Builders of long welded frames, such as vehicle chassis and machine beds, weld and handle parts too large to turn in front of a fixed robot. They need an area gantry robot with three hanging arms that goes to the workpiece. Two arms weld side by side on one part. The third, with air tools, handles parts at another place in the same area. Workpieces come in on floor trucks through the ends, so the floor must stay free. The user fits torches and grippers.

The gantry stands indoors, in welding dust, and runs two shifts. Fitters must reach everything overhead by fixed, railed access, and nothing may move while they are up there. Three-phase power, shielding gas and air at 6 bar come from the floor.

The maker is a steel fabricator with a small machine shop. Its weldments hold about ±3 mm before machining, and the volume justifies no dies or permanent moulds.

| Item | Target or limit |
|---|---|
| Yearly volume | 6 |
| Area within reach of a welding arm, 1 m above floor | 20 × 8 m |
| Arm reach to wrist centre | at least 1.9 m |
| Vertical travel of each arm | at least 1.6 m |
| Load at each tool face | 30 kg |
| Extra load lifted with each arm, at its mounting | 300 kg |
| Speed | 1 m/s level, 0.6 m/s vertical |
| Free entry height at the ends | at least 3.6 m |
| Hall space, with access and moving cables | 39 × 13.5 × 9 m |
| Mass on the floor | at most 65 t |
| Supply | 400 V three-phase; 400 A welding on two arms |
| Tool face | ISO 9409-1-100-6-M8 |
| Gap between moving parts and walkway | at least 120 mm (ISO 13854) |

# The design

## Three arms over one floor

The welders must stay together while the third arm works elsewhere. That decides the layout.

| Layout | At the brief's limits | Result |
|---|---|---|
| Robots on floor tracks | Tracks lie where the trucks enter | Rejected |
| One bridge, three carriages | Carriages keep 1.65 m apart, so each has 6.69 − 2 × 1.65 = 3.39 m; the third arm is tied to the welders | Rejected |
| Two bridges, with two carriages and one | Welders get 5.04 m each, the third 6.69 m; each bridge runs 22.16 m | Chosen |

The price is a shared runway: the bridges come no closer than 3.23 m, centre to centre.

## A frame that stays still when bridges brake

Twelve columns in two rows 9.45 m apart carry the runways, with their top at 4.5 m. Two bridges braking at 17 kN each put 34/12 = 2.8 kN on a column. A 400 × 8 square tube, as a 4.5 m cantilever, sways 1.3 mm; a 200 × 8 tube would sway 11 mm. Hollow sections also hold the mass down.

Runways are 400 × 10 square tube in bays of up to 6 m. A loaded bridge puts about 57 kN on one side, which sags a simply supported bay by 3 mm.

The arms hang 658 mm in front of the girder's centreline, so the girder must resist twist. A closed 500 × 750 × 10 box does; an open I-section would not. Two loaded carriages, about 37 kN together, sag it 1.5 mm at mid-span. A 400 × 10 square tube would sag 8 mm.

## Flat seats on crooked weldments

Rails need better than ±3 mm. Rail beds, pads and sole plates are welded on with 5 mm of stock, stress-relieved, then milled and drilled in line.

## Driving 22 m, 6.7 m and 1.8 m

A screw 22 m long would whip, so the long axis needs a helical rack. The other two use racks as well, and all three run on size 45 profile rails. Each bridge has a motor on both sides, synchronised electronically. Moving masses are estimates.

| Axis | Load | Drive | Motor speed |
|---|---|---|---|
| Along the runways | 10.6 t with rotors | Two 4 kW, 10:1; 6.8 kN rated, 17 kN peak, 1.6 m/s² | 2,250 of 2,500 rpm |
| Along the bridge | 2 t with rotors | 3 kW, 10:1; 2.7 kN rated, 6.8 kN peak, 3.4 m/s² | 2,400 of 2,500 rpm |
| Vertical | 1.42 t × 9.81 = 13.9 kN | 11 kW, 20:1; 15 kN rated | 2,700 of 3,000 rpm |

The vertical motor could peak at 27 kN, but its gearbox bearings take 18 kN radially. With the tooth's separating force, that limits the drive to 16.8 kN, which still lifts at about 2 m/s² before the rotor's share. The drive's current limit must be set to this, and the bearings checked for the helical tooth's axial force of 6 kN as well.

A straight vertical drive would stick out at least 378 mm past the carriage. A bevel gearbox with an upright motor needs 74 mm. Besides the motor's brake, two spring-applied rail clamps hold 2 × 9 = 18 kN.

A bridge arrives with 5.3 kJ at four buffers of 2.1 kJ. A sinking ram brings 1.5 kJ to a shock absorber for 1.87 kJ.

## The hanging arm

Reach is 350 + 930 + √(850² + 120²) = 2,138 mm to the wrist centre.

| Joint | Static need (estimated masses) | Rated |
|---|---|---|
| A1, upright | None; it only accelerates the arm | 2,200 N·m |
| A2, arm stretched level | 9.81 × (50×0.47 + 94×0.93 + 24×1.5 + 11×1.8 + 30×1.95) = 2,210 N·m | 2,260 N·m |
| A3 | About 530 N·m beyond the elbow housing | 1,700 N·m |
| A4, A5 | 30 × 9.81 × 0.165 = 49 N·m with the load at the tool face, plus under 10 N·m for the wrist itself | 137 N·m |
| A6 | 59 N·m with the load 0.2 m off axis | 67 N·m |

A1 to A3 share one size of sealed cycloidal gearhead. A4 to A6 use strain wave units, which are light enough for the wrist. The A4 unit's bearing sees about 350 N·m of static tilt and takes 580.

At A1 to A3, sixteen M12 screws carry torque by friction: 16 × 50 kN × 0.15 × 0.08 m = 9,600 N·m against a 5,600 N·m peak. The output's pilot centres the next casting. A dowel in a radial slot only sets its angle, so pilot and dowel don't fight.

## What each piece is made from

| Pieces | Material | Process at six a year |
|---|---|---|
| Columns, runways, rams | S235 hollow section | Sawn, welded |
| Girders | S235 plate, 10 mm | Folded into channels, welded in pairs |
| Beds and pads | S235 bar or plate | Cut, welded, then milled |
| Trucks, carriage plates | S235 plate | Plasma-cut, relieved, faced; seats ground after welding |
| Trough arms, decks, troughs, treads | S235 plate and sheet | Laser-cut, folded where needed |
| Stair stringers, railings | S235 channel and pipe | Sawn, welded |
| Cabinet skins | DC01 sheet, 2 mm | Laser-cut, folded |
| Six arm castings | A356 | Sand-cast with cores; seats machined |
| Arm caps | 6061-T6 | Turned |
| Tool flange, screw rings | C45 | Turned; laser-cut |

Eighteen of each casting a year suit loose patterns. Draft is 1.5° and most walls are 9 to 12 mm. Motors, gearing, rails, racks, chains, drives and welding equipment are bought.

## Power, gas and people overhead

Supplies rise near the fourth left column into a trough beside the runway. One energy chain feeds each bridge, one each carriage and one each ram. Every bridge carries its own cabinet, so motor leads don't run the length of the runway. Welding sources ride on the front bridge.

A stair and walkway run along the right side. The gate at the stair's head opens the stop circuit of both bridges until someone resets it at the floor.

## Building it up, and getting back in

1. Level and bolt the columns; lift on runways and cross beams.
2. Lay rails and racks across the runway joints; fit troughs, stair and walkway.
3. Slide guide blocks on from the open runway ends, fit trucks and drives, and lower the girders.
4. Fit the runways' end stops, then the carriages with their rams, then the girders' end stops.
5. Build the arms from the base outward; lay the cables.

The A1 motor comes out through a hatch. The screws of the vertical blocks and clamps are reached only with the carriage off.

## Check against the brief

| Target | Verdict |
|---|---|
| Six a year | Met: no dies or permanent moulds; not costed |
| 20 × 8 m | Met: the welding arms' bases cover 22.16 × 6.69 m; the width lacks 0.66 m a side, and 1 m above the floor the arms reach 2.04 m |
| Reach, vertical travel | Met: 2.14 m; 1.8 m |
| 30 kg | To be tested: A2 has about 2% in hand with the load centred on the tool face, and none if it is centred 0.17 m beyond, or with 6.5 kg of wire on the feeder's spool. A2 needs a stronger motor, within its gearhead's 2,450 N·m |
| 300 kg extra | To be tested: 13.9 of 15 kN; ram and arm must be weighed, and the motor's load over a cycle worked out, before release |
| Speeds | Met by the gearing |
| Entry height | Met: 4.07 m under the cross beams, with the bridges run clear of that end |
| Hall space | Met: 35.0 × 11.9 × 7.92 m; 36.0 m long with the flatter stair and its landing asked for below, and about 12.3 m wide with a left walkway as wide as the right one |
| Mass | About 55 t estimated, without the front platforms and left walkway asked for below; to be weighed |
| Supply, welding current | Met: 400 V; two 400 A sources |
| Tool face | Met: six M8 on 100 mm, 63 mm pilot |
| Welding dust, two shifts | Not shown: gearheads are sealed, but the racks lie open and need wipers or covers; the life of rails, gearing and welds must be worked out |
| Gas, air at 6 bar | Not shown: the valves take 10 bar, but the rail clamps need all 6 to open. Hose losses must be worked out, or clamps for less pressure chosen |
| 120 mm gap | Missed: 128 mm to the railing pipes, but 105 mm to the walkway plate's edge. The walkway and its stair must move 25 mm outward: 105 + 25 = 130 mm |
| Fixed, railed access | Missed in part: the decks reach cabinets and welding sources, but not the carriages and the left drive in front of the girder; on that side the only barrier is the cable trough, 508 mm above the deck, and the last 0.6 m at the left end has none. A railing 1.1 m above the deck must stand on the girder behind the trough, along the whole deck. Each bridge also needs a railed platform in front of the girder, where carriages can park and the left drive is within reach; the way on to it past girder and railing, its mass and the travel it costs must be worked out. The supply trough beside the left runway, 1.0 m below the decks and outside their end railing, is out of reach too and needs a railed walkway |

Other weak spots:
- The stair saves length but climbs at 46°, steeper than the usual 45° limit, and rises 4.36 m in one flight, where 4 m is the most allowed. It needs 21 rises of 4,360 / 21 = 208 mm with goings of 220 mm, which make 43°, and a landing 800 mm long halfway; together they add 19 × 220 + 800 − 16 × 250 = 980 mm of length.
- One knee rail leaves 633 mm open below the hand rail, where 500 mm is usual. A second rail is needed.
- The larger castings are too big for a vise and need a fixture for machining.
- The elbow's two seats are cut in separate set-ups, so their squareness must be measured.
- Feeding of the base casting needs a trial pour.
- The reset at the floor can't tell whether a fitter is still overhead, so the mains isolator must be locked off first. The stair gate needs a trapped-key lock: each fitter frees a key at the floor, which opens the stop circuit, and the reset stays dead until all keys are back.

## No fitter goes up yet

The model that follows still lacks the changes asked for above to walkway, stair, railings and stair gate, and it has no front platforms or left walkway. All of these hold up its release, because people overhead depend on them.

design.py (build123d, millimetres) builds the pieces and their assembly, and ends with product, the parts list, where each made piece names the folder of its shop programs. Its other words: bodies: what moves as one, the first standing still; joins: how the copies of a body hold; joints: a tree, each at 0 in the pose drawn; stops: copies that meet at the end of a range; couples: gears, screws, belts and cables; cables: drawn only; order: each copy with the way it comes from, and how far; show: about six seconds of the product at work; stands: false if it is held, hung or bolted down; mounted: what a wall, door or bench holds; carries: the load of its use; yearly: how many are made in a year; spec: the ratings, loads, sizes and flows of such a product; drives: what moves each axis; tools: tool points with their payload. Part 1 of 5:

FILE: design.py
"""Area gantry: twelve columns, two runways, two bridges, three rams, and a six-axis arm hanging from each ram."""
import functools
import math
from bisect import bisect
from collections import defaultdict, namedtuple
from contextlib import contextmanager
from itertools import accumulate

from build123d import *
from build123d.topology import SkipClean


YEARLY = 6
SIDES = (-1, 1)


def grid(xs, ys):
    return [(x, y) for x in xs for y in ys]


def ring(d, count, start=0.0):
    return [(d / 2 * math.cos(a), d / 2 * math.sin(a)) for a in (math.radians(start + 360 * k / count) for k in range(count))]


def spaced(pitch, count, middle=0.0):
    return [middle + pitch * (k - (count - 1) / 2) for k in range(count)]


# Metric screws: coarse pitch, clearance hole, ISO 4762 head and key, ISO 4017 flats and head height
PITCH = {3: 0.5, 4: 0.7, 5: 0.8, 6: 1, 8: 1.25, 10: 1.5, 12: 1.75, 16: 2, 18: 1, 20: 2.5, 24: 3}  # M18 is fine, for the switches
CLEAR = {3: 3.4, 4: 4.5, 5: 5.5, 6: 6.6, 8: 9, 10: 11, 12: 13.5, 16: 17.5, 20: 22, 24: 26}
SOCKET = {3: (5.5, 2.5), 4: (7, 3), 5: (8.5, 4), 6: (10, 5), 8: (13, 6), 10: (16, 8), 12: (18, 10), 16: (24, 14)}
HEXAGON = {16: (24, 10), 20: (30, 12.5), 24: (36, 15)}
NUT, WASHER = {5: (8, 4.7), 6: (10, 5.2), 8: (13, 6.8), 16: (24, 14.8), 24: (36, 21.5)}, (21, 37, 3)
# Screws are class 10.9 and go in with thread locker, but for those of covers and those with a lock nut.
GRIND = 0.5  # how deep the seats of rails, racks and blocks lie in their plates
WELD_STOCK = 5  # left on each face that has such seats, and milled off after stress relief

# Columns; a column's own +x points out of the frame
HEIGHT, ROW = 4500, 4725  # top of the runways; half the distance between the rows
BAY, END_BAY = 6000, 4750
COLUMNS = [0, *accumulate([END_BAY, BAY, BAY, BAY, END_BAY])]
TUBE, COLUMN_WALL, BEAM_WALL, PLATE = 400, 8, 10, 25
BUTTRESS, BUTTRESS_HIGH, BUTTRESS_SLOPE = 350, 1510, 40
FLOOR_PLATE, FOOT_PLATE, HEAD_PLATE = (1250, 1200), (1000, 900), (560, 1900)
GROUT, FOOT_PLAY = 20, 3  # gap under the foot, set by the levelling screws; how far the jack screws shift it
ANCHORS = grid(spaced(1130, 2), spaced(1080, 2))  # for the M24 anchors of the foundation
LEVELLERS = grid(spaced(330, 3), spaced(760, 2))
HOLDERS = grid(spaced(330, 2), spaced(760, 2))
JACK, JACK_SCREWS, JACK_GAP = (150, 60, 80), spaced(100, 2), 60
JACKS = [*((x, s * (FOOT_PLATE[1] / 2 + JACK_GAP), 90 - 90 * s) for x in spaced(520, 2) for s in SIDES),
         *((s * (FOOT_PLATE[0] / 2 + JACK_GAP), y, -90 * s) for y in spaced(560, 2) for s in SIDES)]
HEAD_BOLTS = grid(spaced(480, 2), [y for s in SIDES for y in spaced(220, 2, s * HEAD_PLATE[1] / 4)])
KNEE_OUT, KNEE_HIGH, KNEE_WIDE, KNEE_SHEET = 620, 800, 360, 6
FOOT_Z = PLATE + GROUT
BED = PLATE - GRIND
BEAM_Z = HEIGHT - BED - TUBE / 2
HEAD_Z = BEAM_Z - TUBE / 2 - 2 * PLATE
COLUMN_LONG = HEAD_Z - FOOT_Z - PLATE

# Runways and cross beams
CROSS_Y, CROSS_HALF = -900, 5060
END_PLATE, END_PLATE_THICK = (560, 390), 20
END_BOLTS = grid(spaced(490, 2), spaced(220, 2))
RUN_START = CROSS_Y + TUBE / 2 + END_PLATE_THICK
END_RUN = END_BAY - RUN_START
TOP_WIDE, X_GAUGE, LANE = 500, 350, 50
STOP, STOP_TAPER, STOP_SCREWS, STOP_DOWELS, STOP_Y = (200, 80, 160), 9, spaced(110, 2), spaced(40, 2), 80
TROUGH_SHEET, X_TROUGH, X_TROUGH_X = 3, (330, 280, 2980), -5235
TROUGH_GAUGE = 200
TROUGH_SCREWS = grid(spaced(TROUGH_GAUGE, 2), spaced(X_TROUGH[2] / 2, 2))
SPLICE, SPLICE_SCREWS = (100, 200, 5), grid(spaced(60, 2), spaced(110, 2))
FEED_HOLE, FEED_HOLES, GLIDE_SCREWS = 240, spaced(300, 2), spaced(500, 2)
TROUGH_Z, TROUGH_ARM = 4040, (475, 60, 15)

# Size 45 profile rails with long flanged blocks, and helical racks
RAIL_WIDE, RAIL_HIGH, RAIL_PITCH, GUIDE_HIGH = 45, 38, 105, 60
BLOCK, BLOCK_SCREWS = (120, 171), grid(spaced(100, 2), spaced(80, 2))
BLOCK_SEAT, SEAT_SPARE = (130, 140), 12
Rack = namedtuple("Rack", "module size teeth")
RACK_4, RACK_3, HELIX = Rack(4, 39, 20), Rack(3, 29, 25), 19.528
X_RAIL, END_RAIL, RACK, RACK_PITCH = 3000, 3750, 2000, 125  # their joints lie away from those of the runways
X_RAILS = [*((y, X_RAIL) for y in spaced(X_RAIL, 7, COLUMNS[-1] / 2)), *((y, END_RAIL) for y in spaced(7 * X_RAIL + END_RAIL, 2, COLUMNS[-1] / 2))]
X_RACKS, RACK_SCREWS = spaced(RACK, 14, COLUMNS[-1] / 2), spaced(RACK_PITCH, RACK // RACK_PITCH)


def rail_screws(long):
    return spaced(RAIL_PITCH, 2 * round(long / RAIL_PITCH / 2))


def drawn(screws):
    """Rails and racks come with a screw and a flush cap for every hole, and their seats are tapped for all of these. Those of X and Z are drawn with four a length"""
    return [screws[round(k * (len(screws) - 1) / 3)] for k in range(4)]


def pinion_radius(rack):
    return rack.module * rack.teeth / 2 / math.cos(math.radians(HELIX))


def mesh_distance(rack):
    """From the rack's line of screws to the pinion's axis."""
    return rack.size * 2 / 3 - rack.module + pinion_radius(rack)


# Stair, landing, walkway and railings
STAIR_X, STAIR_WIDE, RAILS_APART = 5500, 640, 700
RISE, GOING, STEPS, DECK_Z, LANDING_Y = 260, 250, 16, 4360, -1480
SLOPE = math.degrees(math.atan2(RISE, GOING))
CHANNEL, STUB, SKIRT = (180, 70, 8), 360, (200, 6)
STAIR_TOP, STAIR_FOOT = 4160, 220  # top of the stringers at their two knees
STAIR_RUN = (STAIR_TOP - STAIR_FOOT) * GOING / RISE
STAIR_LONG = math.hypot(STAIR_RUN, STAIR_TOP - STAIR_FOOT)
SKIRT_HIGH = SKIRT[0] / math.cos(math.radians(SLOPE))
TREAD_SHEET, TREAD_LIP, DECK_SHEET = 4, 40, 5
POST_TUBE, POST_Y, POST_FOOT, STAIR_PLATE = 350, -1215, (600, 600), (880, 370, 20)
STAIR_BOLTS, STAIR_ANCHORS = grid(spaced(830, 2), spaced(130, 3)), grid(spaced(480, 2), [0])
POST_ANCHORS, POST_BOLTS = grid(spaced(490, 2), spaced(490, 2)), grid(spaced(552, 2), spaced(552, 2))
POST_GUSSET, POST_GUSSETS = (160, 240, 10), spaced(280, 2)
POST_LONG = STAIR_TOP - CHANNEL[0] - 2 * STAIR_PLATE[2] - 2 * PLATE
PIPE, KNEE_PIPE, KNEE_HOLE, PIPE_WALL, POST_WALL = 34, 21.3, 23, 2.5, 5  # posts bear 300 N a metre of hand rail
KNEE_SAG = (KNEE_HOLE - KNEE_PIPE) / 2 - 0.05  # a knee rail lies at the bottom of its holes
RAIL_TOP, RAIL_KNEE, SHOE = 1100, 440, (80, 44, 10)
STAIR_SHOE = SHOE[2] / math.cos(math.radians(SLOPE))
HOOP, HOOP_BEND, HOOP_WALL, HOOP_BAR = (280, 1300), 70, 3, 650
STAIR_RAIL, STAIR_KNEE, STAIR_POSTS = 1150, 650, 6
HOOP_SET = 22  # a hoop's inner leg stands so far from the knee of the stringer
STAIR_RAIL_LONG = (STAIR_RUN + 2 * HOOP_SET) / math.cos(math.radians(SLOPE))
POST_PITCH = 725
WALK, WALKS, WALK_POSTS = 5800, 5, [110 + POST_PITCH * k for k in range(8)]  # it runs beside the whole travel of the bridges
WALK_ARM, TOE = (80, 80, 6, 965), (100, 5)
INNER_RAIL = WALK_POSTS[-1] + 40  # the last bay of a length is a gate to the bridges
SHORT_RAIL, SHORT_POSTS = 660, (90, 570)  # across the walkway's far end, and beside a bridge's gate
GATE, GATE_Z, GATE_HINGE, GATE_BARREL, GATE_OPEN = (730, 500), 810, (45, PIPE), (30, 50, 460), 85
GATE_POST = (40, 40, 4, RAIL_TOP)
BUTTON_PLATE, BUTTON_AT, BUTTON_Z = (120, 130, 6), (25, 0), 900

# Bridges; their own origin lies on the girder's face, mid-span, level with the runways
BRIDGES = {"1": 4000, "2": 13450}
GIRDER, GIRDER_HALF = (500, 750), 4000
BULKHEAD, END_BOX, END_BOX_LONG, END_CAP = 20, (500, 650), 975, 10
TRUCK, TRUCK_FRONT, SLAB = (560, 2800), -700, 40 - 2 * GRIND
TRUCK_TOP = GUIDE_HIGH + SLAB + GRIND
TRUCK_WEB, TRUCK_WEB_Y = (200, 2000, 20), 360  # two webs make the truck a channel astride the runway
X_BUFFER, BUFFER_PLATE, X_BUFFER_Z = (125, 190, 12, 35), (500, 130, 25), 108
TRUCK_BLOCKS = grid(spaced(X_GAUGE, 2), (-520, 900))
SOLE, SOLE_BOLTS = (560, 700, PLATE - GRIND), grid(spaced(150, 4), spaced(610, 2))
GIRDER_Z = GUIDE_HIGH + SLAB + SOLE[2] + END_BOX[1] - GIRDER[1] / 2
X_DRIVE = (-mesh_distance(RACK_4), -280)
TOW_Y, TOW_WIDE, TOW_SHEET, TOW_Z = 1950, 200, 10, -70
TOW_BOLTS = grid([220], spaced(120, 2))
Y_RAILS, PAD, BAND, BAND_Z = (90, 710), (80, 25 - GRIND), (200, 35 - GRIND), 480
Y_SCREWS, Y_RACKS = rail_screws(GIRDER_HALF), spaced(RACK, 4)
Y_RACK_Z = BAND_Z - BAND[0] / 2 + 16
Y_STOP = (GIRDER_HALF + BULKHEAD + 60, 410)
Y_TROUGH, Y_TROUGH_X, Y_TROUGH_Y, Y_BEARER = (310, 250, 2350), 305, 165, (60, 35)
Y_TROUGH_SCREWS = grid(spaced(Y_TROUGH[0] - 28, 2), spaced(Y_TROUGH[2] / 2, 2))
Y_PORT, Y_PORTS = 140, spaced(1600, 2)
Y_TROUGH_Z = GIRDER_Z + GIRDER[1] / 2 + Y_BEARER[1]
DECK, BRIDGE_DECK_Z, JOIST = (1250, 1560), 550, (60, 120, 5)
JOISTS, JOIST_LONG, JOIST_PLATE = [-4940, *spaced(DECK[0], 7)], 1490, (110, 220, 10)
DECK_POSTS, END_POSTS = spaced(1100, 10), spaced(350, 5, 1260)
BACK_RAIL_Y, END_RAIL_LONG = GIRDER[0] + JOIST_PLATE[2] + JOIST_LONG + JOIST[0] / 2, 1480
DECK_TOE, TOE_SET, DECK_STRIP = 4330, 25, 70  # toe boards stand so far inside the posts
DECK_STEP, STEP_RISE, STEP_CHEEK = (320, 140), 150, (1210, 420, 6)  # two steps lead from the deck down to the right truck
STEP_LONG = JOIST_PLATE[2] + JOIST_LONG - STEP_CHEEK[2]
TRUCK_RAIL, TRUCK_TOE = (255, 605), 195  # where the right truck's railing starts
CABINET, CABINET_AT, CABINET_SHEET, DOOR_WIDE, LIP = (860, 550, 1490), (-3040, 1420), 2, 530, 25
CABINET_BOLTS = grid(spaced(760, 2), (60, 400))
Device = namedtuple("Device", "wide high deep")
SERVO_DRIVE, CONTROLLER, SUPPLY, CONTACTOR = Device(95, 380, 260), Device(200, 260, 180), Device(90, 150, 130), Device(110, 150, 140)
SWITCH_BOX, STOP_BOX, PUMP, ISOLATOR = Device(150, 70, 50), Device(70, 70, 50), Device(100, 160, 100), Device(260, 420, 160)
DRIVE_SLOTS, DRIVE_COUNT, MOUNTING_Z = [(x, 300) for x in spaced(105, 7)], {"1": 7, "2": 4}, 850
CONTROLLER_AT, SUPPLY_AT, CONTACTORS_AT = (-230, -200), (-30, -200), [(120, -200), (260, -200)]
SWITCH_AT, SWITCH_PORTS, STOP_AT, PORT = (-110, 330), spaced(70, 2), (0, 30), (180, 150)
PORT_PITCH = {-1: 22, 1: 13}  # of the cables in the left and the right entry plate
SOCKETS, SOCKETS_AT = Device(70, 220, 20), (-30, 250)
DOOR_FRAME, DOOR_SEAL = 18, (8, 21.3)
BREAKERS, BREAKERS_AT, EARTH_BAR, EARTH_BAR_AT = Device(460, 90, 75), (-135, -430), Device(160, 60, 20), (190, -400)
MOUNTING_SHEET, STAND_OFF = 5, 35
FILTER, FILTER_HOLE, FILTERS_Z, FILTER_SCREWS, FAN_DEEP = (320, 26), 250, (430, 1280), grid(spaced(290, 2), spaced(290, 2)), 90  # in the right side
DOOR_CLAMP, DOOR_CLAMP_AT, DOOR_CABLES = Device(44, 30, 125), (205, 190), ((100, 30), (65, 30), (35, 8))  # each cable's distance from the door, and its diameter
DOOR_EARTH, SHELL_EARTH, FRAME_EARTH = (190, -520), (60, 200), (90, -232)
HINGE, HINGE_PIN, HINGES_Z, DOOR_STOP, DOOR_OPEN = (16, 120), (9, 29), spaced(1000, 2), (60, 25, 25), 120
LOCK, LOCK_FLATS, LOCK_PLUG, LOCK_CAM, LOCK_AT = (19, 25), 16, 13, (26, 16, 4), (-239, 80)
LOCK_GRIP, LOCK_HANDLE = LIP + 0.2, (24, 120, 12, 24)
FLOOR_BOX, CONTROL_AT, VALVES_AT, FLOOR_STOP_AT = Device(100, 120, 80), (58, -60), (-58, -60), (0, 130)  # behind the fourth left column
WORK_TERMINAL, WORK_AT = Device(60, 120, 60), (-85, 130)
WELDER, WELDERS_AT = (640, 380, 900), [(0, 1250), (670, 1450)]
WELDER_BOLTS = grid(spaced(400, 2), spaced(WELDER[1] + 40, 2))

# Carriages and rams; a carriage's origin lies on its bridge's, behind the ram
RAMS = {"1": ("1", -1405, 3380), "2": ("1", 1785, 3380), "3": ("2", 1235, 2700)}  # bridge, place along it, height of the foot
CARRIAGE, CARRIAGE_Z = (1150, 820), 390
CARRIAGE_BACK = -PAD[1] - GUIDE_HIGH
CARRIAGE_SEAT = CARRIAGE_BACK - SLAB
CARRIAGE_FACE = CARRIAGE_SEAT - GRIND
RAM_Y = CARRIAGE_SEAT - GUIDE_HIGH - PAD[1] - TUBE / 2
Z_GAUGE = 260
Y_BLOCKS, Z_BLOCKS, Z_CLAMPS = grid(spaced(800, 2), Y_RAILS), grid(spaced(Z_GAUGE, 2), spaced(600, 2, CARRIAGE_Z)), grid(spaced(Z_GAUGE, 2), [CARRIAGE_Z])
Y_DRIVE = (-445, Y_RACK_Z - mesh_distance(RACK_3))
Z_BRACKET, Z_DRIVE_Z = (290, 270), 560
Z_DRIVE = (-TUBE / 2 - PAD[1] - GUIDE_HIGH - SLAB, CARRIAGE_FACE - Z_BRACKET[0] / 2, Z_DRIVE_Z)
Z_RACK_Y = Z_DRIVE[1] - mesh_distance(RACK_4) - RAM_Y
PUMP_AT, FENDERS, FENDER, END_BUFFERS = (400, 330), spaced(270, 2, Y_STOP[1]), (50, 130), spaced(110, 2, Y_STOP[1])
RAIL_CLAMP, BRAKE_VALVE, BRAKE_VALVE_AT = 280, Device(50, 80, 40), (300, 500)
BUFFER, BUFFER_TAP, LUG = (80, 120, 12, 35), 40, (80, 82, 100)  # diameter, length, stud and its length
SHOCK_ABSORBER, SHOCK_STROKE = (64, 225, 12, 35), 50  # the ram lands on it
# At full speed, rotors included, a bridge brings 5.3 kJ to four buffers, a carriage 1 kJ to two, and a sinking ram 1.5 kJ to its shock absorber.
GREASE_HOLE = (400, 200)
SENSOR, SENSOR_GAP, CAM = (18, 110), 4, (40, 200, 24)  # reference switches, M18 x 1
SENSOR_END = CAM[2] + SENSOR_GAP + SENSOR[1]
X_SENSOR, Y_SENSOR, Z_SENSOR = (75, -400), (-270, 170), (17, 112)  # on truck, carriage plate and Z bracket
RAM_FLANGE, RAM_LONG, RAM_CAP = (520, 50), 3680, 10
RAM_BOLTS = [*grid(spaced(444, 2), spaced(120, 3)), *grid(spaced(120, 3), spaced(444, 2))]
RAM_DOWELS, DOWEL = [(-222, 60), (222, -60)], 12
DOWEL_PLAY, DOWEL_FLOAT = 0.04, 1  # a dowel's slot is so much wider than it, and leaves so much room at each end
BASE_DOWEL_DEEP = 22
Z_RAIL_START, Z_RAIL_LONG = 220, 32 * RAIL_PITCH  # rails and rack reach past the upper stop by its buffer's stroke
Z_SCREWS = rail_screws(Z_RAIL_LONG)
Z_RACK_LONG, Z_RACK_SCREWS = 23 * RACK_PITCH, spaced(RACK_PITCH, 23)
RAM_LOWEST, RAM_HIGHEST = 2380, 4180
CHAIN_ARM, CHAIN_ARM_Z, CHAIN_SHIELD = (710, 100, 20), 3140, (470, 300, 6)

# Energy chains: width, height, radius of the loop, link pitch, how much of the loop lies still, the foot under the fixed end, and how far the stays lie inside the links
Chain = namedtuple("Chain", "wide high radius pitch lying foot inset", defaults=[0, 2])
X_CHAIN, Y_CHAIN, Z_CHAIN = Chain(318, 90, 340, 150, 235, 0, 8), Chain(250, 90, 331, 125, 200), Chain(400, 70, 182.5, 100, -35, 18)
CHAIN_SCREWS, CHAIN_END, CHAIN_SIDE = spaced(120, 2), 100, 24
X_CHAINS = {"1": (-1, 2500, 5600), "2": (1, 22850, 19300)}  # the way that the loop points, its place, and where the upper run comes down
Y_CHAINS = {"1": (-1, -2780), "2": (1, 3950), "3": (-1, -1600)}
X_CHAIN_FIXED, Y_CHAIN_FIXED = 400, 385  # the fixed ends, from the middle of their length of trough
GLIDE, GLIDES = (CHAIN_SIDE, 2 * X_CHAIN_FIXED - CHAIN_END - 4, X_CHAIN.high), spaced(X_CHAIN.wide - CHAIN_SIDE, 2)
Z_CHAIN_X, Z_CHAIN_FIXED, Z_LOOPS = 670, 1430, {"1": 2550, "2": 2690, "3": 2210}
HOSE_X = {"1": 450, "2": 570, "3": 470}  # how far beside its ram a hose hangs, and the arm's cables
HANGING = {"1": [(670, 1100), (590, 420), (450, 130)], "2": [(260, 2600), (260, 400), (275, 130)], "3": [(730, 900), (720, 150), (500, -200)]}
CHAIN_PLATE, TOW_PLATE = (400, 300, 10), (120, 415, 10)
MAST, MAST_X = (80, 40, 4, Y_TROUGH_Z + TROUGH_SHEET + Y_CHAIN.high + 2 * Y_CHAIN.radius - CARRIAGE_Z - CARRIAGE[1] / 2), 530

# Servo motors: flange, pilot, bolt circle, screw, shaft, its length, and the length of the motor
Motor = namedtuple("Motor", "frame pilot circle screw shaft reach long")
MOTOR_11K = Motor(180, 114.3, 200, 12, 35, 79, 450)
MOTOR_4K = Motor(180, 114.3, 200, 12, 35, 79, 325)
MOTOR_A1 = Motor(130, 110, 145, 8, 22, 57, 312)
MOTOR_3K = Motor(180, 114.3, 200, 12, 35, 79, 290)
MOTOR_750 = Motor(80, 70, 90, 5, 19, 35, 165)
MOTOR_400 = Motor(60, 50, 70, 4, 14, 30, 135)

# Gearboxes of the rack drives: size, pilot, shaft (DIN 5480, module 2), rows of screws in the slotted flange, and the way that the slots lie
Gearbox = namedtuple("Gearbox", "size pilot shaft rows slots")
GEARBOX, ANGLE_GEARBOX = Gearbox(142, 130, 40, 80, 90), Gearbox(180, 160, 55, 140, 0)
GEARBOX_LONG, GEARBOX_FLANGE, GEARBOX_SPAN, MESH_SET = 180, (250, 25), 210, 2.5  # the screws stand beside the motor; the mesh is set by so much each way
LEDGE = (ANGLE_GEARBOX.size, 25, 25)
BEVEL_AT, BEVEL_HIGH = 235, 130  # the motor's axis behind the angle gearbox's face, and its flange above the output axis

# Gearheads of the arm, measured from the seat of their flange
Gear = namedtuple("Gear", "flange spigot circle count screw thick front back out out_circle out_count out_screw play bore", defaults=[0])
CYCLOID = Gear(280, 240, 260, 12, 10, 25, 69, 85, 200, 160, 16, 12, 0.1)
HOLLOW, HOLLOW_INPUT, ADAPTER, ADAPTER_SCREWS = CYCLOID._replace(bore=50), (0, -92), 24, ring(190, 6)[:4]  # A1: the loom passes through it, and the motor stands beside the bore
CLAMP_RING, SMALL_RING, SPOT = (136, 184, 5), (46, 78, 3), 2  # they spread the output screws' load over the aluminium, which is faced so deep under them
WAVE_32 = Gear(142, 120, 132, 12, 5, 12, 34, 28, 100, 62, 6, 8, 0.04)
WAVE_25 = Gear(107, 86, 96, 8, 5, 10, 28, 36, 68, 46, 6, 6, 0.04)
SEAL_SQUEEZE = 0.8  # how far an output presses its seal back
ZERO_SLOT = (6, 2)  # in both faces of each seam: a gauge key slides into the pair only at the joint's zero
RECESS, SEAM, PLAY = 3, 2, 0.04  # an output's pilot in the next link; the gap between links; what comes off a motor's pilot
INPUT_LONG, SUN = 26, (28, 12)  # a unit's input shaft; the end of its input that runs in its output

# Arm, as it hangs: A2 and A3 lie along x, the forearm points to -y
BASE, BASE_CORNER, BASE_HIGH, BASE_MOUTH, DRAFT = 480, 110, 480, 340, 1.5
SHOULDER, LINK, ELBOW_DROP, FOREARM = (-350, -310), 930, 120, 850
LINK_X = 210  # the link arm's inner face beside the plane of A1 and A4
WALL, SEAT_THICK, FLOOR, SMALL_FLOOR = 10, 32, 25, 15  # walls and seats of the castings; what the output screws pass through
DISC, BOWL_DEEP, BOWL_END = 500, 200, 250
SHOULDER_BARREL, ELBOW_BARREL = (350, -190), (330, -124)  # diameter, and the x of the cowl's rim
NECK = [(14, -205, 20, -115, 115, 3, 0), (100, -295, -55, -135, 135, 3, 0), (190, -400, -130, -145, 145, 3, 0), (310, -500, -200, -148, 148, 3, 0)]
LINK_MID, LINK_THICK, LINK_HUB = 80, 162, 256
LINK_ROWS = [(-168, -168, 168, 10, 152, 4, LINK_MID), (15, -168, 168, 10, 152, 4, LINK_MID), (230, -128, 128, 12, 166, 3.5, LINK_MID), (495, -112, 112, 14, 168, 3.2, LINK_MID),
             (730, -118, 118, 12, 162, 3.5, LINK_MID), (LINK - 15, -146, 146, 10, 150, 4, LINK_MID), (LINK + 146, -146, 146, 10, 150, 4, LINK_MID)]
LINK_ENDS = dict(start=(168, "z"), end=(146, "z"))
ELBOW_FRONT, ELBOW_BACK, ELBOW_MOUTH = -300, 260, 170
ELBOW_ROWS = [(-304, -215, -25, -95, 95, 2, 0), (-200, -224, 0, -100, 100, 2.3, 0), (-60, -238, 50, -102, 102, 3, 0), (60, -241, 50, -102, 102, 3.2, 0),
              (180, -241, 10, -112, 112, 2.8, 0), (264, -240, 0, -120, 120, 2, 0)]
FEEDER_Z, FEEDER_BOLTS = -236, grid(spaced(50, 2), spaced(140, 2, 80))
GUIDE_PAD, GUIDE_BOLTS = -256, grid(spaced(40, 2), [-28])
WRIST_Y = -(FOREARM + ELBOW_FRONT - SEAM)
FOREARM_LINE = [(94, -4), (90, 40), (83, 120), (94, 210), (105, 290), (100, 355), (78, 392), (41, 404)]  # radius, distance from its face
FOREARM_MOUTH = 84
CHEEK, CHEEK_IN, CHEEK_OUT, BELT_SPAN = 200, 68, 120, 250
PULLEY, BELT_WIDE, BELT_X = 46.6, 15, 140  # HTD 5M, 30 teeth
MOTOR_DISC, MOTOR_HOLE, DISC_SCREWS = (144, 6), 112, ring(126, 4)
COVER, COVER_HIGH, COVER_RIM, COVER_ROOF, COVER_EDGE, COVER_GRIP = 176, 42, 15, 4, 12, 22
COVER_SCREWS = [*grid(spaced(BELT_SPAN, 2), spaced(COVER - COVER_RIM, 2)), *grid(spaced(BELT_SPAN + COVER - COVER_RIM, 2), [0])]
BALL, BALL_BACK, NOSE, NOSE_LONG, BALL_MOUTH = 190, -70, 126, 140, 84
TOOL_FLANGE, TOOL_THICK, TOOL_FLOOR, TOOL_CIRCLE, TOOL_PILOT = 125, 23, 7, 100, 63  # ISO 9409-1-100-6-M8
Cap = namedtuple("Cap", "d mouth circle")
HUB_MOUTH, ROLL_MOUTH = 80, 36  # cored holes in the middle of the hubs
HUB_CAP, WRIST_CAP, CAP_THICK = Cap(236, 190, 216), Cap(118, BALL_MOUTH, 102), 8
END_DISC, END_DISC_SCREWS, CUP = (232, 20), ring(200, 4), (2, 230, 40)  # the A4 motor's plate; its cup's sheet, depth and corner
CUP_PLAY, CUP_HOLE, END_SPIGOT = 0.2, 30, (178, 5)
SHAFT, SHAFT_END, HUB, HUB_GAP = 20, (MOTOR_750.shaft - 0.02, 28), (40, 25), 16  # A4's shaft runs between two jaw couplings
SHAFT_FROM = ELBOW_FRONT + WAVE_32.front - RECESS - SEAM + WAVE_32.back + INPUT_LONG + HUB_GAP
SHAFT_LONG = ELBOW_BACK + END_DISC[1] - MOTOR_750.reach - HUB_GAP - SHAFT_FROM
BOX, BOX_CORNERS, BOX_WALL, BOX_FLOOR, BOX_Z, LID = (160, 220, 60), (12, 11), 12, 8, -170, 3
BOX_BOLTS, LID_SCREWS, BOX_PORTS = grid(spaced(116, 2), spaced(176, 2)), grid(spaced(148, 2), spaced(190, 2)), grid(spaced(56, 2), [-75])
HATCH, HATCH_Z, HATCH_COVER, HATCH_SCREWS = (170, 310, 25), -215, (220, 360), grid(spaced(198, 2), spaced(150, 3))  # the motor of A1 comes out at the back
BOARD, BOARD_AT, BOARD_SCREWS, SPACER = (100, 100, 1.6), 28, grid(spaced(90, 2), spaced(90, 2)), 8
BOARD_INLETS, BOARD_SOCKETS, GLAND_Z = grid(spaced(42, 2), [33]), grid(spaced(15.4, 6), [-20]), 30
TERMINALS, TERMINALS_Y = Device(26, 80, 22), -40
LOOM_HOLE, FOREARM_PORT, ROLL_PORT = 44, -60, (0, -62)
GUIDE_ARM, GUIDE_STRIP, GUIDE_BLOCK = [(-4, -6), (-4, -80), (-130, -205), (-330, -205)], (8, 70), (220, 120, 90)


# ---------------------------------------------------------------- Features that many pieces share

LOW = (Align.CENTER, Align.CENTER, Align.MIN)
HIGH = (Align.CENTER, Align.CENTER, Align.MAX)
X, Y, Z = Vector(1, 0, 0), Vector(0, 1, 0), Vector(0, 0, 1)


def on(origin, z=Z, x=None):
    """A place: its origin, and the ways that its z and x point."""
    return Plane(origin, x_dir=x or (Y if abs(Vector(z).normalized().X) > 0.9 else X), z_dir=z).location


def tan(degrees):
    return math.tan(math.radians(degrees))


def holes(spots, d, depth=None, face=Location()):
    """Plain holes that go down from a face, or right through."""
    with Locations(face), Locations(*spots):
        if depth:
            Cylinder(d / 2, depth, align=HIGH, mode=Mode.SUBTRACT)
        else:
            Hole(d / 2)


def tapped(spots, d, depth, face=Location()):
    """Blind tapped holes, drilled three pitches deeper than the thread."""
    holes(spots, d, depth, face)
    holes(spots, round(d - PITCH[d], 1), depth + 3 * PITCH[d], face)


def boss(face, d, high, mode=Mode.ADD):
    with Locations(face):
        Cylinder(d / 2, abs(high), align=LOW if high > 0 else HIGH, mode=mode)


def seats(spots, wide, long, z, up=Z):
    """Ground into a rolled face, down to z."""
    with Locations(*[on((x, y, z), up) for x, y in spots]):
        Box(wide, long, GRIND, align=LOW, mode=Mode.SUBTRACT)


def plate(wide, long, thick, *patterns, corner=0):
    """A plate on z = 0, with patterns of through holes: (spots, diameter)."""
    with BuildPart() as part:
        with BuildSketch():
            RectangleRounded(wide, long, corner) if corner else Rectangle(wide, long)
            for spots, d in patterns:
                with Locations(*spots):
                    Circle(d / 2, mode=Mode.SUBTRACT)
        extrude(amount=thick)
    return part.part


def box_tube(wide, high, wall, long):
    """A hollow section along z, from 0."""
    with BuildPart() as part:
        with BuildSketch():
            RectangleRounded(wide, high, 2 * wall)
            RectangleRounded(wide - 2 * wall, high - 2 * wall, wall, mode=Mode.SUBTRACT)
        extrude(amount=long)
    return part.part


def channel(long, start=0, end=0):
    """A channel along z with its back on the axis, mitred at its ends by these angles."""
    wide, high, wall = CHANNEL
    with BuildPart() as part:
        with BuildSketch(Plane.XY.offset(-wide)):
            Rectangle(wide, high, align=(Align.CENTER, Align.MIN))
            with Locations((0, wall)):
                Rectangle(wide - 2 * wall, high, align=(Align.CENTER, Align.MIN), mode=Mode.SUBTRACT)
        extrude(amount=long + 2 * wide)
        split(bisect_by=Plane((0, 0, 0), z_dir=(-tan(start), 0, 1)), keep=Keep.TOP)
        split(bisect_by=Plane((0, 0, long), z_dir=(-tan(end), 0, 1)), keep=Keep.BOTTOM)
    return part.part


def cope_back(d, slant):
    """How far short of the other pipe's axis a coped end is sawn."""
    return (5 if d == PIPE else 12) / math.cos(math.radians(slant))


def pipe(d, long, slant=0, coped=(), cross=()):
    """A railing pipe along z. Its ends slant; those at the heights in coped fit round a pipe, and a knee rail passes at cross."""
    across = Vector(1, 0, tan(slant))
    with BuildPart() as part:
        with BuildSketch(Plane.XY.offset(-d)):
            Circle(d / 2)
            Circle(d / 2 - (POST_WALL if cross else PIPE_WALL), mode=Mode.SUBTRACT)
        extrude(amount=long + 2 * d)
        for z, way in ((0, 1), (long, -1)):
            split(bisect_by=Plane((0, 0, z + way * cope_back(d, slant) * (z in coped)), z_dir=way * Vector(-tan(slant), 0, 1)), keep=Keep.TOP)
        for z, size in [*((z, PIPE) for z in coped), *((z, KNEE_HOLE) for z in cross)]:
            with Locations(on((0, 0, z), across, Y)):
                Cylinder(size / 2, 6 * d, mode=Mode.SUBTRACT)
    return part.part


def bend_radius(thick):
    return thick if thick < 6 else 1.5 * thick


def strip(middle, wide):
    """A band of even width along a line of straights and arcs."""
    with BuildSketch() as band:
        for edge in middle.edges():
            left, right = ([edge @ t + (edge % t).cross(Z) * (s * wide / 2) for t in (0, 0.5, 1)] for s in SIDES)
            with BuildLine():
                for side in (left, right):
                    Line(side[0], side[2]) if edge.geom_type == GeomType.LINE else ThreePointArc(*side)
                Line(left[0], right[0])
                Line(left[2], right[2])
            make_face()
    return band.sketch


def folded(line, thick, long):
    """Sheet folded along z, about z = 0; line runs through the middle of its thickness."""
    with BuildLine() as middle:
        FilletPolyline(*line, radius=bend_radius(thick) + thick / 2)
    with BuildPart() as part:
        extrude(strip(middle.line, thick), long / 2, Z, both=True)
    return part.part


def tray_line(wide, high, thick):
    """A U that stands on y = 0, by its outer sizes."""
    half = (wide - thick) / 2
    return [(-half, high), (-half, thick / 2), (half, thick / 2), (half, high)]


def tray(wide, high, long, thick, *patterns):
    """A folded U along z; the patterns (x, z) go through its floor."""
    with BuildPart() as part:
        add(folded(tray_line(wide, high, thick), thick, long))
        for spots, d in patterns:
            holes(spots, d, thick, on((0, 0, 0), -Y))
    return part.part


def turned(outline, rounds=(), arc=360):
    """A body of revolution about z from (radius, z); rounds: (number of the corner, radius)."""
    with BuildPart() as part:
        with BuildSketch(Plane.XZ) as half:
            with BuildLine():
                Polyline(*outline, close=True)
            make_face()
            for corner, radius in rounds:
                fillet(half.vertices().sort_by_distance((*outline[corner], 0))[0], radius)
        revolve(axis=Axis.Z, revolution_arc=arc)
    return part.part


def sleeve(bore, d, start, end):
    return turned([(bore / 2, start), (d / 2, start), (d / 2, end), (bore / 2, end)])


def section(x, y0, y1, z0, z1, n, mid, slope, side):
    """The outline across X at x: y0 to y1 wide at height mid, z0 to z1 high. n: 2 an ellipse, 3 full, 6 nearly square; (above, below) if they differ. Both halves lean in from mid by slope, the draft."""
    y, half, edges = (y0 + y1) / 2, (y1 - y0) / 2, []
    for high, power in zip((z1 - mid, z0 - mid), n if isinstance(n, tuple) else (n, n)):
        if abs(high) < 1e-6:
            edges.append(Edge.make_line((x, y1, mid), (x, y0, mid)))
            continue
        lean = min(slope * abs(high), 0.6 * half)
        turns = [k * math.pi / 400 for k in range(401)]
        rise = [abs(math.sin(t)) ** (2 / power) if 0 < k < 400 else 0 for k, t in enumerate(turns)]
        fine = [Vector(x, y + (half - lean * r) * math.copysign(abs(math.cos(t)) ** (2 / power), math.cos(t)), mid + high * r) for t, r in zip(turns, rise)]
        run = [0, *accumulate((b - a).length for a, b in zip(fine, fine[1:]))]
        spots = [(bisect(run, s := run[-1] * k / 12) - 1, s) for k in range(1, 12)]
        points = [fine[0], *(fine[i] + (fine[i + 1] - fine[i]) * ((s - run[i]) / (run[i + 1] - run[i])) for i, s in spots), fine[-1]]
        ways = [Vector(0, -lean, way * high).normalized() * (run[-1] / 12) for way in (1, -1)]
        edges.append(Edge.make_spline(points, ways, parameters=list(range(13)), scale=False))
    return Wire([edges[side < 0], Edge.make_line((x, y0, mid), (x, y1, mid))] if side else edges)


def rounded(s, depth, how):
    """Rows that close the end s over depth: a "dome", a barrel about "y" or "z" (which narrows at its tip, for draft), or "flat" with an edge of that radius."""
    x, y0, y1, z0, z1, n, mid = s
    y, out = (y0 + y1) / 2, []
    for f in (0.12, 0.2, 0.3, 0.4, 0.5, 0.6, 0.7, 0.8, 0.87, 0.93, 0.97, 0.99, 1):
        fy, fz = {"dome": (f, f), "y": (1, f), "z": (f, 1 - (1 - f) ** 4 * 1.3), "flat": (1, 1)}[how]
        edge = abs(depth) * (1 - f) * (how == "flat")
        out.append((x + depth * (1 - math.sqrt(1 - f * f)), y + (y0 - y) * fy + edge, y + (y1 - y) * fy - edge, mid + (z0 - mid) * fz + edge, mid + (z1 - mid) * fz - edge, n, mid))
    return out


def even(rows):
    """Rows at even steps, on curves that pass through the given ones and never overshoot them: a loft through uneven sections bulges."""
    flat = [(*r[:5], *(r[5] if isinstance(r[5], tuple) else (r[5], r[5])), r[6]) for r in rows]
    steps = [math.hypot(b[0] - a[0], max(abs(v - u) for u, v in zip(a[1:5], b[1:5]))) for a, b in zip(flat, flat[1:])]
    rates = [[(v - u) / h for u, v in zip(a, b)] for a, b, h in zip(flat, flat[1:], steps)]
    slopes = [rates[0], *([2 * p * q / (p + q) if p * q > 0 else 0 for p, q in zip(a, b)] for a, b in zip(rates, rates[1:])), rates[-1]]
    out, count = [], min(max(round(sum(steps) / 15), 20), 40)
    for i in range(count):
        s, k = i * sum(steps) / (count - 1), 0
        while k < len(steps) - 1 and s > steps[k]:
            s, k = s - steps[k], k + 1
        t, h = s / steps[k], steps[k]
        r = [(1 + 2 * t) * (1 - t) ** 2 * a + t * (1 - t) ** 2 * h * p + t * t * (3 - 2 * t) * b + t * t * (t - 1) * h * q for a, b, p, q in zip(flat[k], flat[k + 1], slopes[k], slopes[k + 1])]
        out.append((*r[:5], (r[5], r[6]), r[7]))
    return out


def laid(rows, wall, start, end, past):
    rows = [(*r[:5], r[5] if len(r) > 5 else 2.5, r[6] if len(r) > 6 else (r[3] + r[4]) / 2) for r in rows]
    if wall:
        slope = lambda k, i: (rows[min(k + 1, len(rows) - 1)][i] - rows[max(k - 1, 0)][i]) / (rows[min(k + 1, len(rows) - 1)][0] - rows[max(k - 1, 0)][0])
        rows = [(r[0], *(r[i] + wall * math.hypot(1, slope(k, i)) * (1 if i % 2 else -1) for i in range(1, 5)), *r[5:]) for k, r in enumerate(rows)]
    for way, how in ((1, start), (-1, end)):
        first, rest = (rows[0], rows[1:]) if way > 0 else (rows[-1], rows[-2::-1])
        first = (first[0] + way * (wall if how else -past * bool(wall)), *first[1:])
        rows = ((rounded(first, way * max(how[0] - wall, 1), how[1]) if how else [first]) + rest)[::way]
    return even(rows)


def body(rows, wall=0.0, start=None, end=None, side=0, past=1.0, draft=1.5, at=Plane.XY):
    """A smooth solid along X through rows (x, y0, y1, z0, z1, n, mid); n and mid may be left off; mid = z0 (a flat bottom) is for solid bodies with square or dome ends only.
    start, end: (depth, "dome", "y", "z" or "flat") closes that end inside the first or last x, round or with an edge radius, and the next row lies further in than depth; None cuts it square and leaves it open.
    With wall: the room inside, which runs past an open end. side: 1 or -1 gives only what lies above or below mid; a room then reaches 1 past it, so that a half shell is the one less the other. at: where X, Y and Z lie."""
    rows = [(*r[:6], r[6] - side * bool(wall)) for r in laid(rows, wall, start, end, past)]
    near = [(rows[max(k - 1, 0)], rows[min(k + 1, len(rows) - 1)]) for k in range(len(rows))]
    steep = [min(math.hypot(1, max(abs(b[1] - a[1]), abs(b[2] - a[2])) / (b[0] - a[0])), 4) for a, b in near]
    return Solid.make_loft([at * section(*r, math.tan(math.radians(draft)) * s, side) for r, s in zip(rows, steep)])


# ---------------------------------------------------------------- Columns and runways

def make_floor_plate():
    jack_screws = [tuple((Location((x, y, 0), turn) * Pos(s, 0)).position)[:2] for x, y, turn in JACKS for s in JACK_SCREWS]
    return plate(*FLOOR_PLATE, PLATE, (ANCHORS, 28), (HOLDERS, 20), (jack_screws, 16), corner=30)


def make_foot_plate():
    return plate(*FOOT_PLATE, PLATE, (LEVELLERS, 24), (HOLDERS, 20 + 2 * FOOT_PLAY), ([(-BUTTRESS / 2, 0), (TUBE / 2, 0)], 200), corner=30)


def make_jack_block():
    with BuildPart() as part:
        add(plate(*JACK, (grid(JACK_SCREWS, [0]), CLEAR[16])))
        holes([(0, GROUT + PLATE / 2)], 20, face=on((0, 0, 0), -Y))
    return part.part


def make_column_tube():
    return box_tube(TUBE, TUBE, COLUMN_WALL, COLUMN_LONG)


def make_buttress():
    with BuildPart() as part:
        add(box_tube(BUTTRESS, TUBE, COLUMN_WALL, BUTTRESS_HIGH + BUTTRESS))
        split(bisect_by=Plane((0, 0, BUTTRESS_HIGH), z_dir=(tan(BUTTRESS_SLOPE), 0, 1)), keep=Keep.BOTTOM)
    return part.part


def make_buttress_cap():
    return plate(round(BUTTRESS / math.cos(math.radians(BUTTRESS_SLOPE))) - 7, TUBE - 6, KNEE_SHEET, corner=14)


def gusset(out, high, thick):
    with BuildPart() as part:
        with BuildSketch():
            Polygon((0, 0), (out, high), (0, high), align=None)
        extrude(amount=thick)
    return part.part


def make_knee_cheek():
    """Two cheeks and a sloping web make the flare under the column's head."""
    return gusset(KNEE_OUT, KNEE_HIGH, KNEE_SHEET)


def make_knee_web():
    return plate(KNEE_WIDE, round(math.hypot(KNEE_OUT, KNEE_HIGH)) - 2, KNEE_SHEET)


def make_head_plate():
    return plate(*HEAD_PLATE, PLATE, (HEAD_BOLTS, CLEAR[24]), corner=20)


def make_runway_pad():
    long = HEAD_PLATE[1] / 2
    return plate(HEAD_PLATE[0], long - 4, PLATE, ([(x, y - long / 2) for x, y in HEAD_BOLTS if y > 0], CLEAR[24]), corner=20)


def make_runway(long=BAY):
    return box_tube(TUBE, TUBE, BEAM_WALL, long)


def make_end_runway():
    return make_runway(END_RUN)


def rail_bed(start, long, *patterns):
    """Milled and drilled after welding; the rails are set to a straight edge instead of a shoulder"""
    rails, racks = [y + v for y, rail in X_RAILS for v in rail_screws(rail)], [y + v for y in X_RACKS for v in RACK_SCREWS]
    rails, racks = ([y - start - long / 2 for y in row if 0 < y - start < long] for row in (rails, racks))
    with BuildPart() as part:
        add(plate(TOP_WIDE, long, PLATE, (grid(spaced(X_GAUGE, 2), rails), 12), (grid([0], racks), 8), *patterns))
        seats(grid(spaced(X_GAUGE / 2, 3), [0]), LANE, long, BED)
    return part.part


def make_rail_bed():
    return rail_bed(COLUMNS[1], BAY)


BED_STOPS, BED_DOWELS = ([(x + u, STOP_Y - END_RUN / 2) for x in spaced(X_GAUGE, 2) for u in row] for row in (STOP_SCREWS, STOP_DOWELS))


def make_end_rail_bed():
    return rail_bed(RUN_START, END_RUN, (BED_STOPS, 16), (BED_DOWELS, DOWEL))


def make_runway_end_plate():
    return plate(*END_PLATE, END_PLATE_THICK, (END_BOLTS, CLEAR[16]), ([(0, 0)], 200), corner=20)


def make_cross_beam():
    """Half of a cross beam, from mid-span outward; its end stays open, and the nuts go in there."""
    with BuildPart() as part:
        add(box_tube(TUBE, TUBE, BEAM_WALL, CROSS_HALF))
        holes(END_BOLTS, CLEAR[16], BEAM_WALL, on((TUBE / 2, 0, ROW), X, Z))
    return part.part


def make_stop_block():
    wide, thick, high = STOP
    with BuildPart() as part:
        with BuildSketch(Plane.XZ):
            Trapezoid(wide, high, 90 - STOP_TAPER, align=(Align.CENTER, Align.MIN))
        extrude(amount=thick / 2, both=True)
        holes(grid(STOP_SCREWS, [0]), CLEAR[16])
        holes(grid(STOP_DOWELS, [0]), DOWEL, 22, on((0, 0, 0), -Z))  # the dowels take the buffers' push
    return part.part


def make_trough_arm():
    long, high, thick = TROUGH_ARM
    with BuildPart() as part:
        with BuildSketch():
            Polygon((0, 60), (88, 45), (88, -high), (long, -high), (long, 0), (142, 0), (142, 120), (0, 280), align=None)
        extrude(amount=thick)
        tapped([(x - X_TROUGH_X - ROW - TUBE / 2, -thick / 2) for x, y in TROUGH_SCREWS if y > 0], 6, 16, on((0, 0, 0), Y))
    return part.part


X_TROUGHS = spaced(X_TROUGH[2], 10, RUN_START + 5 * X_TROUGH[2])
Y_TROUGHS = spaced(Y_TROUGH[2], 4, Y_TROUGH_X)
LAST_ARM = COLUMNS[-1] - CROSS_Y + (TUBE + TROUGH_ARM[2]) / 2  # on the back of the rear cross beam
LAST_SCREWS = grid(spaced(TROUGH_GAUGE, 2), [LAST_ARM - X_TROUGHS[-1]])


def make_x_trough():
    """Every length has the holes for the chains' fixed ends, the glide bars and the last arm."""
    wide, high, long = X_TROUGH
    spots = TROUGH_SCREWS + LAST_SCREWS + grid(CHAIN_SCREWS, spaced(2 * X_CHAIN_FIXED, 2)) + grid(GLIDES, GLIDE_SCREWS)
    with BuildPart() as part:
        add(tray(*X_TROUGH, TROUGH_SHEET, (spots, CLEAR[6]), (grid([0], FEED_HOLES), FEED_HOLE)))
        holes([(high / 2 + v, math.copysign(long / 2, u) - u) for u, v in SPLICE_SCREWS], 5, TROUGH_SHEET, on((wide / 2, 0, 0), X))
    return part.part


def make_trough_splice():
    return plate(*SPLICE, (SPLICE_SCREWS, CLEAR[5]), corner=6)


def make_glide_bar():
    """Between the fixed ends of the X chains, it carries an upper run over the rising cables"""
    with BuildPart() as part:
        add(plate(*GLIDE))
        tapped(grid([0], GLIDE_SCREWS), 6, 26, on((0, 0, 0), -Z))
    return part.part


def make_trough_end():
    return plate(*X_TROUGH[:2], TROUGH_SHEET, corner=2 * TROUGH_SHEET)


# ---------------------------------------------------------------- Stair, walkway and railings

def make_landing_post():
    return box_tube(POST_TUBE, POST_TUBE, COLUMN_WALL, POST_LONG)


def make_post_floor_plate():
    return plate(POST_FOOT[0] + 100, POST_FOOT[1] + 100, PLATE, (POST_ANCHORS, 24), (POST_BOLTS, 16), (grid(spaced(120, 2), [0]), 28), corner=20)


def make_post_foot():
    return plate(*POST_FOOT, PLATE, (POST_ANCHORS, CLEAR[24]), (POST_BOLTS, CLEAR[16]), ([(0, 0)], 200), corner=20)


def make_post_gusset():
    return gusset(*POST_GUSSET)


def make_stair_seat():
    return plate(*STAIR_PLATE, (STAIR_BOLTS, 16), (STAIR_ANCHORS, CLEAR[16]), corner=20)


def make_stair_sole():
    return plate(*STAIR_PLATE, (STAIR_BOLTS, CLEAR[16]), (STAIR_ANCHORS, 60), corner=20)


def make_stringer_right():
    return channel(STAIR_LONG, SLOPE / 2, SLOPE / 2)


def make_stringer_left():
    return channel(STAIR_LONG, -SLOPE / 2, -SLOPE / 2)


def make_stringer_stub_right():
    return channel(STUB, -SLOPE / 2)


def make_stringer_stub_left():
    return channel(STUB, SLOPE / 2)


def make_skirt():
    lean = -SKIRT[0] / 2 * tan(SLOPE)
    with BuildPart() as part:
        with BuildSketch():
            Polygon((lean, -SKIRT[0] / 2), (STAIR_LONG + lean, -SKIRT[0] / 2), (STAIR_LONG - lean, SKIRT[0] / 2), (-lean, SKIRT[0] / 2), align=None)
        extrude(amount=SKIRT[1] / 2, both=True)
    return part.part


def make_skirt_end():
    return plate(STUB, round(SKIRT_HIGH), SKIRT[1])


def make_stair_front():
    """It closes the stringers under the lowest tread."""
    return plate(STAIR_WIDE + 2 * CHANNEL[1], CHANNEL[0], SKIRT[1])


def make_tread():
    return tray(GOING, TREAD_LIP, STAIR_WIDE, TREAD_SHEET)

def make_landing_tread():
    return tray(STUB, TREAD_LIP, STAIR_WIDE, TREAD_SHEET)


def make_hoop():
    wide, high = HOOP
    with BuildPart() as part:
        with BuildLine(Plane.XZ):
            FilletPolyline((0, 0), (0, high), (wide, high), (wide, 0), radius=HOOP_BEND)
        with BuildSketch():
            Circle(PIPE / 2)
            Circle(PIPE / 2 - HOOP_WALL, mode=Mode.SUBTRACT)
        sweep()
    return part.part


# Railing pipes: diameter, length between axes, slant, coped ends, cross holes
PIPES = {
    "hoop_bar": (KNEE_PIPE, HOOP[0], 0, (0, HOOP[0]), ()),
    "stair_post": (PIPE, STAIR_RAIL - STAIR_SHOE, SLOPE, (STAIR_RAIL - STAIR_SHOE,), (STAIR_KNEE - STAIR_SHOE,)),
    "stair_hand_rail": (PIPE, STAIR_RAIL_LONG, SLOPE, (0, STAIR_RAIL_LONG), ()),
    "stair_knee_rail": (KNEE_PIPE, STAIR_RAIL_LONG, SLOPE, (0, STAIR_RAIL_LONG), ()),
    "rail_post": (PIPE, RAIL_TOP - SHOE[2], 0, (RAIL_TOP - SHOE[2],), (RAIL_KNEE - SHOE[2],)),
    "walk_hand_rail": (PIPE, WALK, 0, (), ()),
    "walk_knee_rail": (KNEE_PIPE, WALK, 0, (), ()),
    "deck_hand_rail": (PIPE, 4 * DECK[0], 0, (), ()),
    "deck_knee_rail": (KNEE_PIPE, 4 * DECK[0], 0, (), ()),
    "end_hand_rail": (PIPE, END_RAIL_LONG, 0, (), ()),
    "end_knee_rail": (KNEE_PIPE, END_RAIL_LONG, 0, (), ()),
    "inner_hand_rail": (PIPE, INNER_RAIL, 0, (), ()),
    "inner_knee_rail": (KNEE_PIPE, INNER_RAIL, 0, (), ()),
    "short_hand_rail": (PIPE, SHORT_RAIL, 0, (), ()),
    "short_knee_rail": (KNEE_PIPE, SHORT_RAIL, 0, (), ()),
}


def make_hoop_bar():
    return pipe(*PIPES["hoop_bar"])


def make_stair_post():
    return pipe(*PIPES["stair_post"])


def make_stair_hand_rail():
    return pipe(*PIPES["stair_hand_rail"])


def make_stair_knee_rail():
    return pipe(*PIPES["stair_knee_rail"])


def make_rail_post():
    return pipe(*PIPES["rail_post"])


def make_walk_hand_rail():
    return pipe(*PIPES["walk_hand_rail"])


def make_walk_knee_rail():
    return pipe(*PIPES["walk_knee_rail"])


def make_deck_hand_rail():
    return pipe(*PIPES["deck_hand_rail"])


def make_deck_knee_rail():
    return pipe(*PIPES["deck_knee_rail"])


def make_end_hand_rail():
    return pipe(*PIPES["end_hand_rail"])


def make_end_knee_rail():
    return pipe(*PIPES["end_knee_rail"])


def make_inner_hand_rail():
    return pipe(*PIPES["inner_hand_rail"])


def make_inner_knee_rail():
    return pipe(*PIPES["inner_knee_rail"])


def make_short_hand_rail():
    return pipe(*PIPES["short_hand_rail"])


def make_short_knee_rail():
    return pipe(*PIPES["short_knee_rail"])


def make_gate_post():
    return box_tube(*GATE_POST)


def make_button_plate():
    return plate(*BUTTON_PLATE, (ears(STOP_BOX, BUTTON_AT), 5), corner=6)


def make_post_shoe():
    return plate(*SHOE, corner=6)


def make_walk_arm():
    return box_tube(*WALK_ARM)


def make_walk_channel():
    return channel(WALK)


def make_walk_plate():
    return plate(STAIR_WIDE + 2 * CHANNEL[1], WALK / 2, DECK_SHEET)


def make_toe_board(long=WALK):
    return plate(TOE[0], long, TOE[1])


def make_short_toe_board():
    return make_toe_board(STAIR_WIDE - 2 * TOE[1])


def make_deck_toe_board():
    return make_toe_board(DECK_TOE)


def make_end_toe_board():
    return make_toe_board(END_RAIL_LONG)


# ---------------------------------------------------------------- Bridge

def block_holes(blocks, turned_round=False):
    return [(x + (v if turned_round else u), y + (u if turned_round else v)) for x, y in blocks for u, v in BLOCK_SCREWS]


def gearbox_screws(box):
    return grid(spaced(GEARBOX_SPAN, 2), spaced(box.rows, 2))


def gearbox_holes(box, x, y, turned_round=False):
    """The pinion passes the opening, and the pilot has room to move in it."""
    return ([(x, y)], box.pilot + 2 * MESH_SET + 3), ([(x + (v if turned_round else u), y + (u if turned_round else v)) for u, v in gearbox_screws(box)], 12)


def ears(device, *spots):
    """The two screws of each device, above and below it."""
    return [(x, y + s * (device.high / 2 + 10)) for x, y in spots for s in SIDES]


def make_truck():
    """z = 0 is the seat of its blocks."""
    with BuildPart() as part:
        with Locations((0, TRUCK_FRONT + TRUCK[1] / 2, -GRIND)):
            add(plate(*TRUCK, SLAB + 2 * GRIND, corner=20))
        seats(TRUCK_BLOCKS, *BLOCK_SEAT, 0, -Z)
        seats([(0, GIRDER[0] / 2)], SOLE[0], SOLE[1] + SEAT_SPARE, SLAB)
        seats([X_DRIVE], GEARBOX.size + SEAT_SPARE, GEARBOX_FLANGE[0] + SEAT_SPARE, SLAB)
        holes(block_holes(TRUCK_BLOCKS), CLEAR[12])
        for spots, d in gearbox_holes(GEARBOX, *X_DRIVE, True):
            holes(spots, d)
        holes([(x, y + GIRDER[0] / 2) for x, y in SOLE_BOLTS], 20)
        holes([(x, y + TOW_Y) for x, y in TOW_BOLTS], 12)
        holes([X_SENSOR], SENSOR[0])
    return part.part


def make_left_truck():
    with BuildPart() as part:
        add(make_truck())
        mirror(about=Plane.YZ, mode=Mode.REPLACE)
    return part.part


def make_truck_web():
    return plate(*TRUCK_WEB)


def make_buffer_plate():
    return plate(*BUFFER_PLATE, (grid(spaced(X_GAUGE, 2), [0]), 12))


def make_girder_half():
    return box_tube(*GIRDER, BEAM_WALL, GIRDER_HALF)


def make_bulkhead():
    return plate(*GIRDER, BULKHEAD, ([(0, 50)], 300), corner=20)


def make_diaphragm():
    """It stiffens the girder behind the rails"""
    return plate(GIRDER[0] - 2 * BEAM_WALL - 0.4, GIRDER[1] - 2 * BEAM_WALL - 0.4, END_CAP, ([(0, 0)], 300), corner=30)


def make_end_box():
    with BuildPart() as part:
        add(box_tube(*END_BOX, BEAM_WALL, END_BOX_LONG))
        middle = GIRDER_Z + (GIRDER[1] - END_BOX[1]) / 2
        for row, d in ((STOP_SCREWS, CLEAR[16]), (STOP_DOWELS, DOWEL)):
            holes(grid([Y_STOP[1] - middle + s for s in row], [Y_STOP[0] - GIRDER_HALF - BULKHEAD]), d, face=on((0, 0, 0), X))
    return part.part


def make_stop_backing():
    """Inside an end box, behind the stop"""
    return plate(400, 110, PLATE, (grid(STOP_SCREWS, [0]), 16), (grid(STOP_DOWELS, [0]), DOWEL))


def make_end_box_cap():
    return plate(END_BOX[0] - 8, END_BOX[1] - 8, END_CAP, corner=16)


def make_end_box_rib():
    with BuildPart() as part:
        with BuildSketch():
            Polygon((0, 0), (0, END_BOX[1] - GIRDER[1] + 5), (30, END_BOX[1] - GIRDER[1] + 5), (180, 0), align=None)
        extrude(amount=END_CAP)
    return part.part


def make_sole_plate():
    return plate(*SOLE, (SOLE_BOLTS, CLEAR[20]), corner=20)


def make_y_rail_pad():
    """Milled and drilled after welding, as are the rack band and the ram's pads."""
    return plate(PAD[0], GIRDER_HALF, PAD[1], (grid([0], Y_SCREWS), 12))


def make_rack_band():
    with BuildPart() as part:
        add(plate(BAND[0], GIRDER_HALF, BAND[1] + GRIND, (grid([Y_RACK_Z - BAND_Z], spaced(RACK_PITCH, GIRDER_HALF // RACK_PITCH)), 8)))
        seats([(Y_RACK_Z - BAND_Z, 0)], LANE, GIRDER_HALF, BAND[1])
    return part.part


def make_trough_bearer():
    with BuildPart() as part:
        add(plate(Y_BEARER[0], Y_TROUGH[0] + 10, Y_BEARER[1]))
        tapped([(0, x) for x, y in Y_TROUGH_SCREWS if y > 0], 6, 16, Pos(0, 0, Y_BEARER[1]))
    return part.part


def make_y_trough():
    ends = grid(CHAIN_SCREWS, spaced(2 * Y_CHAIN_FIXED, 2))
    with BuildPart() as part:
        add(tray(*Y_TROUGH, TROUGH_SHEET, (Y_TROUGH_SCREWS, CLEAR[6]), (ends, CLEAR[6])))
        holes(grid([Y_TROUGH[1] / 2], Y_PORTS), Y_PORT, TROUGH_SHEET, on((-Y_TROUGH[0] / 2, 0, 0), -X))
    return part.part


def make_joist_plate():
    return plate(*JOIST_PLATE, corner=8)


def make_joist():
    return box_tube(*JOIST, JOIST_LONG)


def make_deck_edge():
    """It carries the posts of the back railing"""
    return box_tube(*JOIST, 4 * DECK[0])


*DECKS, WELL_X = spaced(DECK[0], 8)  # the last bay is the well of the steps
DECK_Y = GIRDER[0] + JOIST_PLATE[2] + DECK[1] / 2


def make_deck_plate():
    return plate(*DECK, DECK_SHEET)


def make_deck_strip():
    return plate(DECK[0], DECK_STRIP, DECK_SHEET)


def make_deck_step():
    return tray(*DECK_STEP, STEP_LONG, TREAD_SHEET)


def make_step_cheek():
    return plate(*STEP_CHEEK, corner=10)


def make_cabinet_deck_plate():
    return plate(*DECK, DECK_SHEET, ([(CABINET_AT[0] + x - DECKS[1], CABINET_AT[1] + y - DECK_Y) for x, y in CABINET_BOLTS], CLEAR[8]))
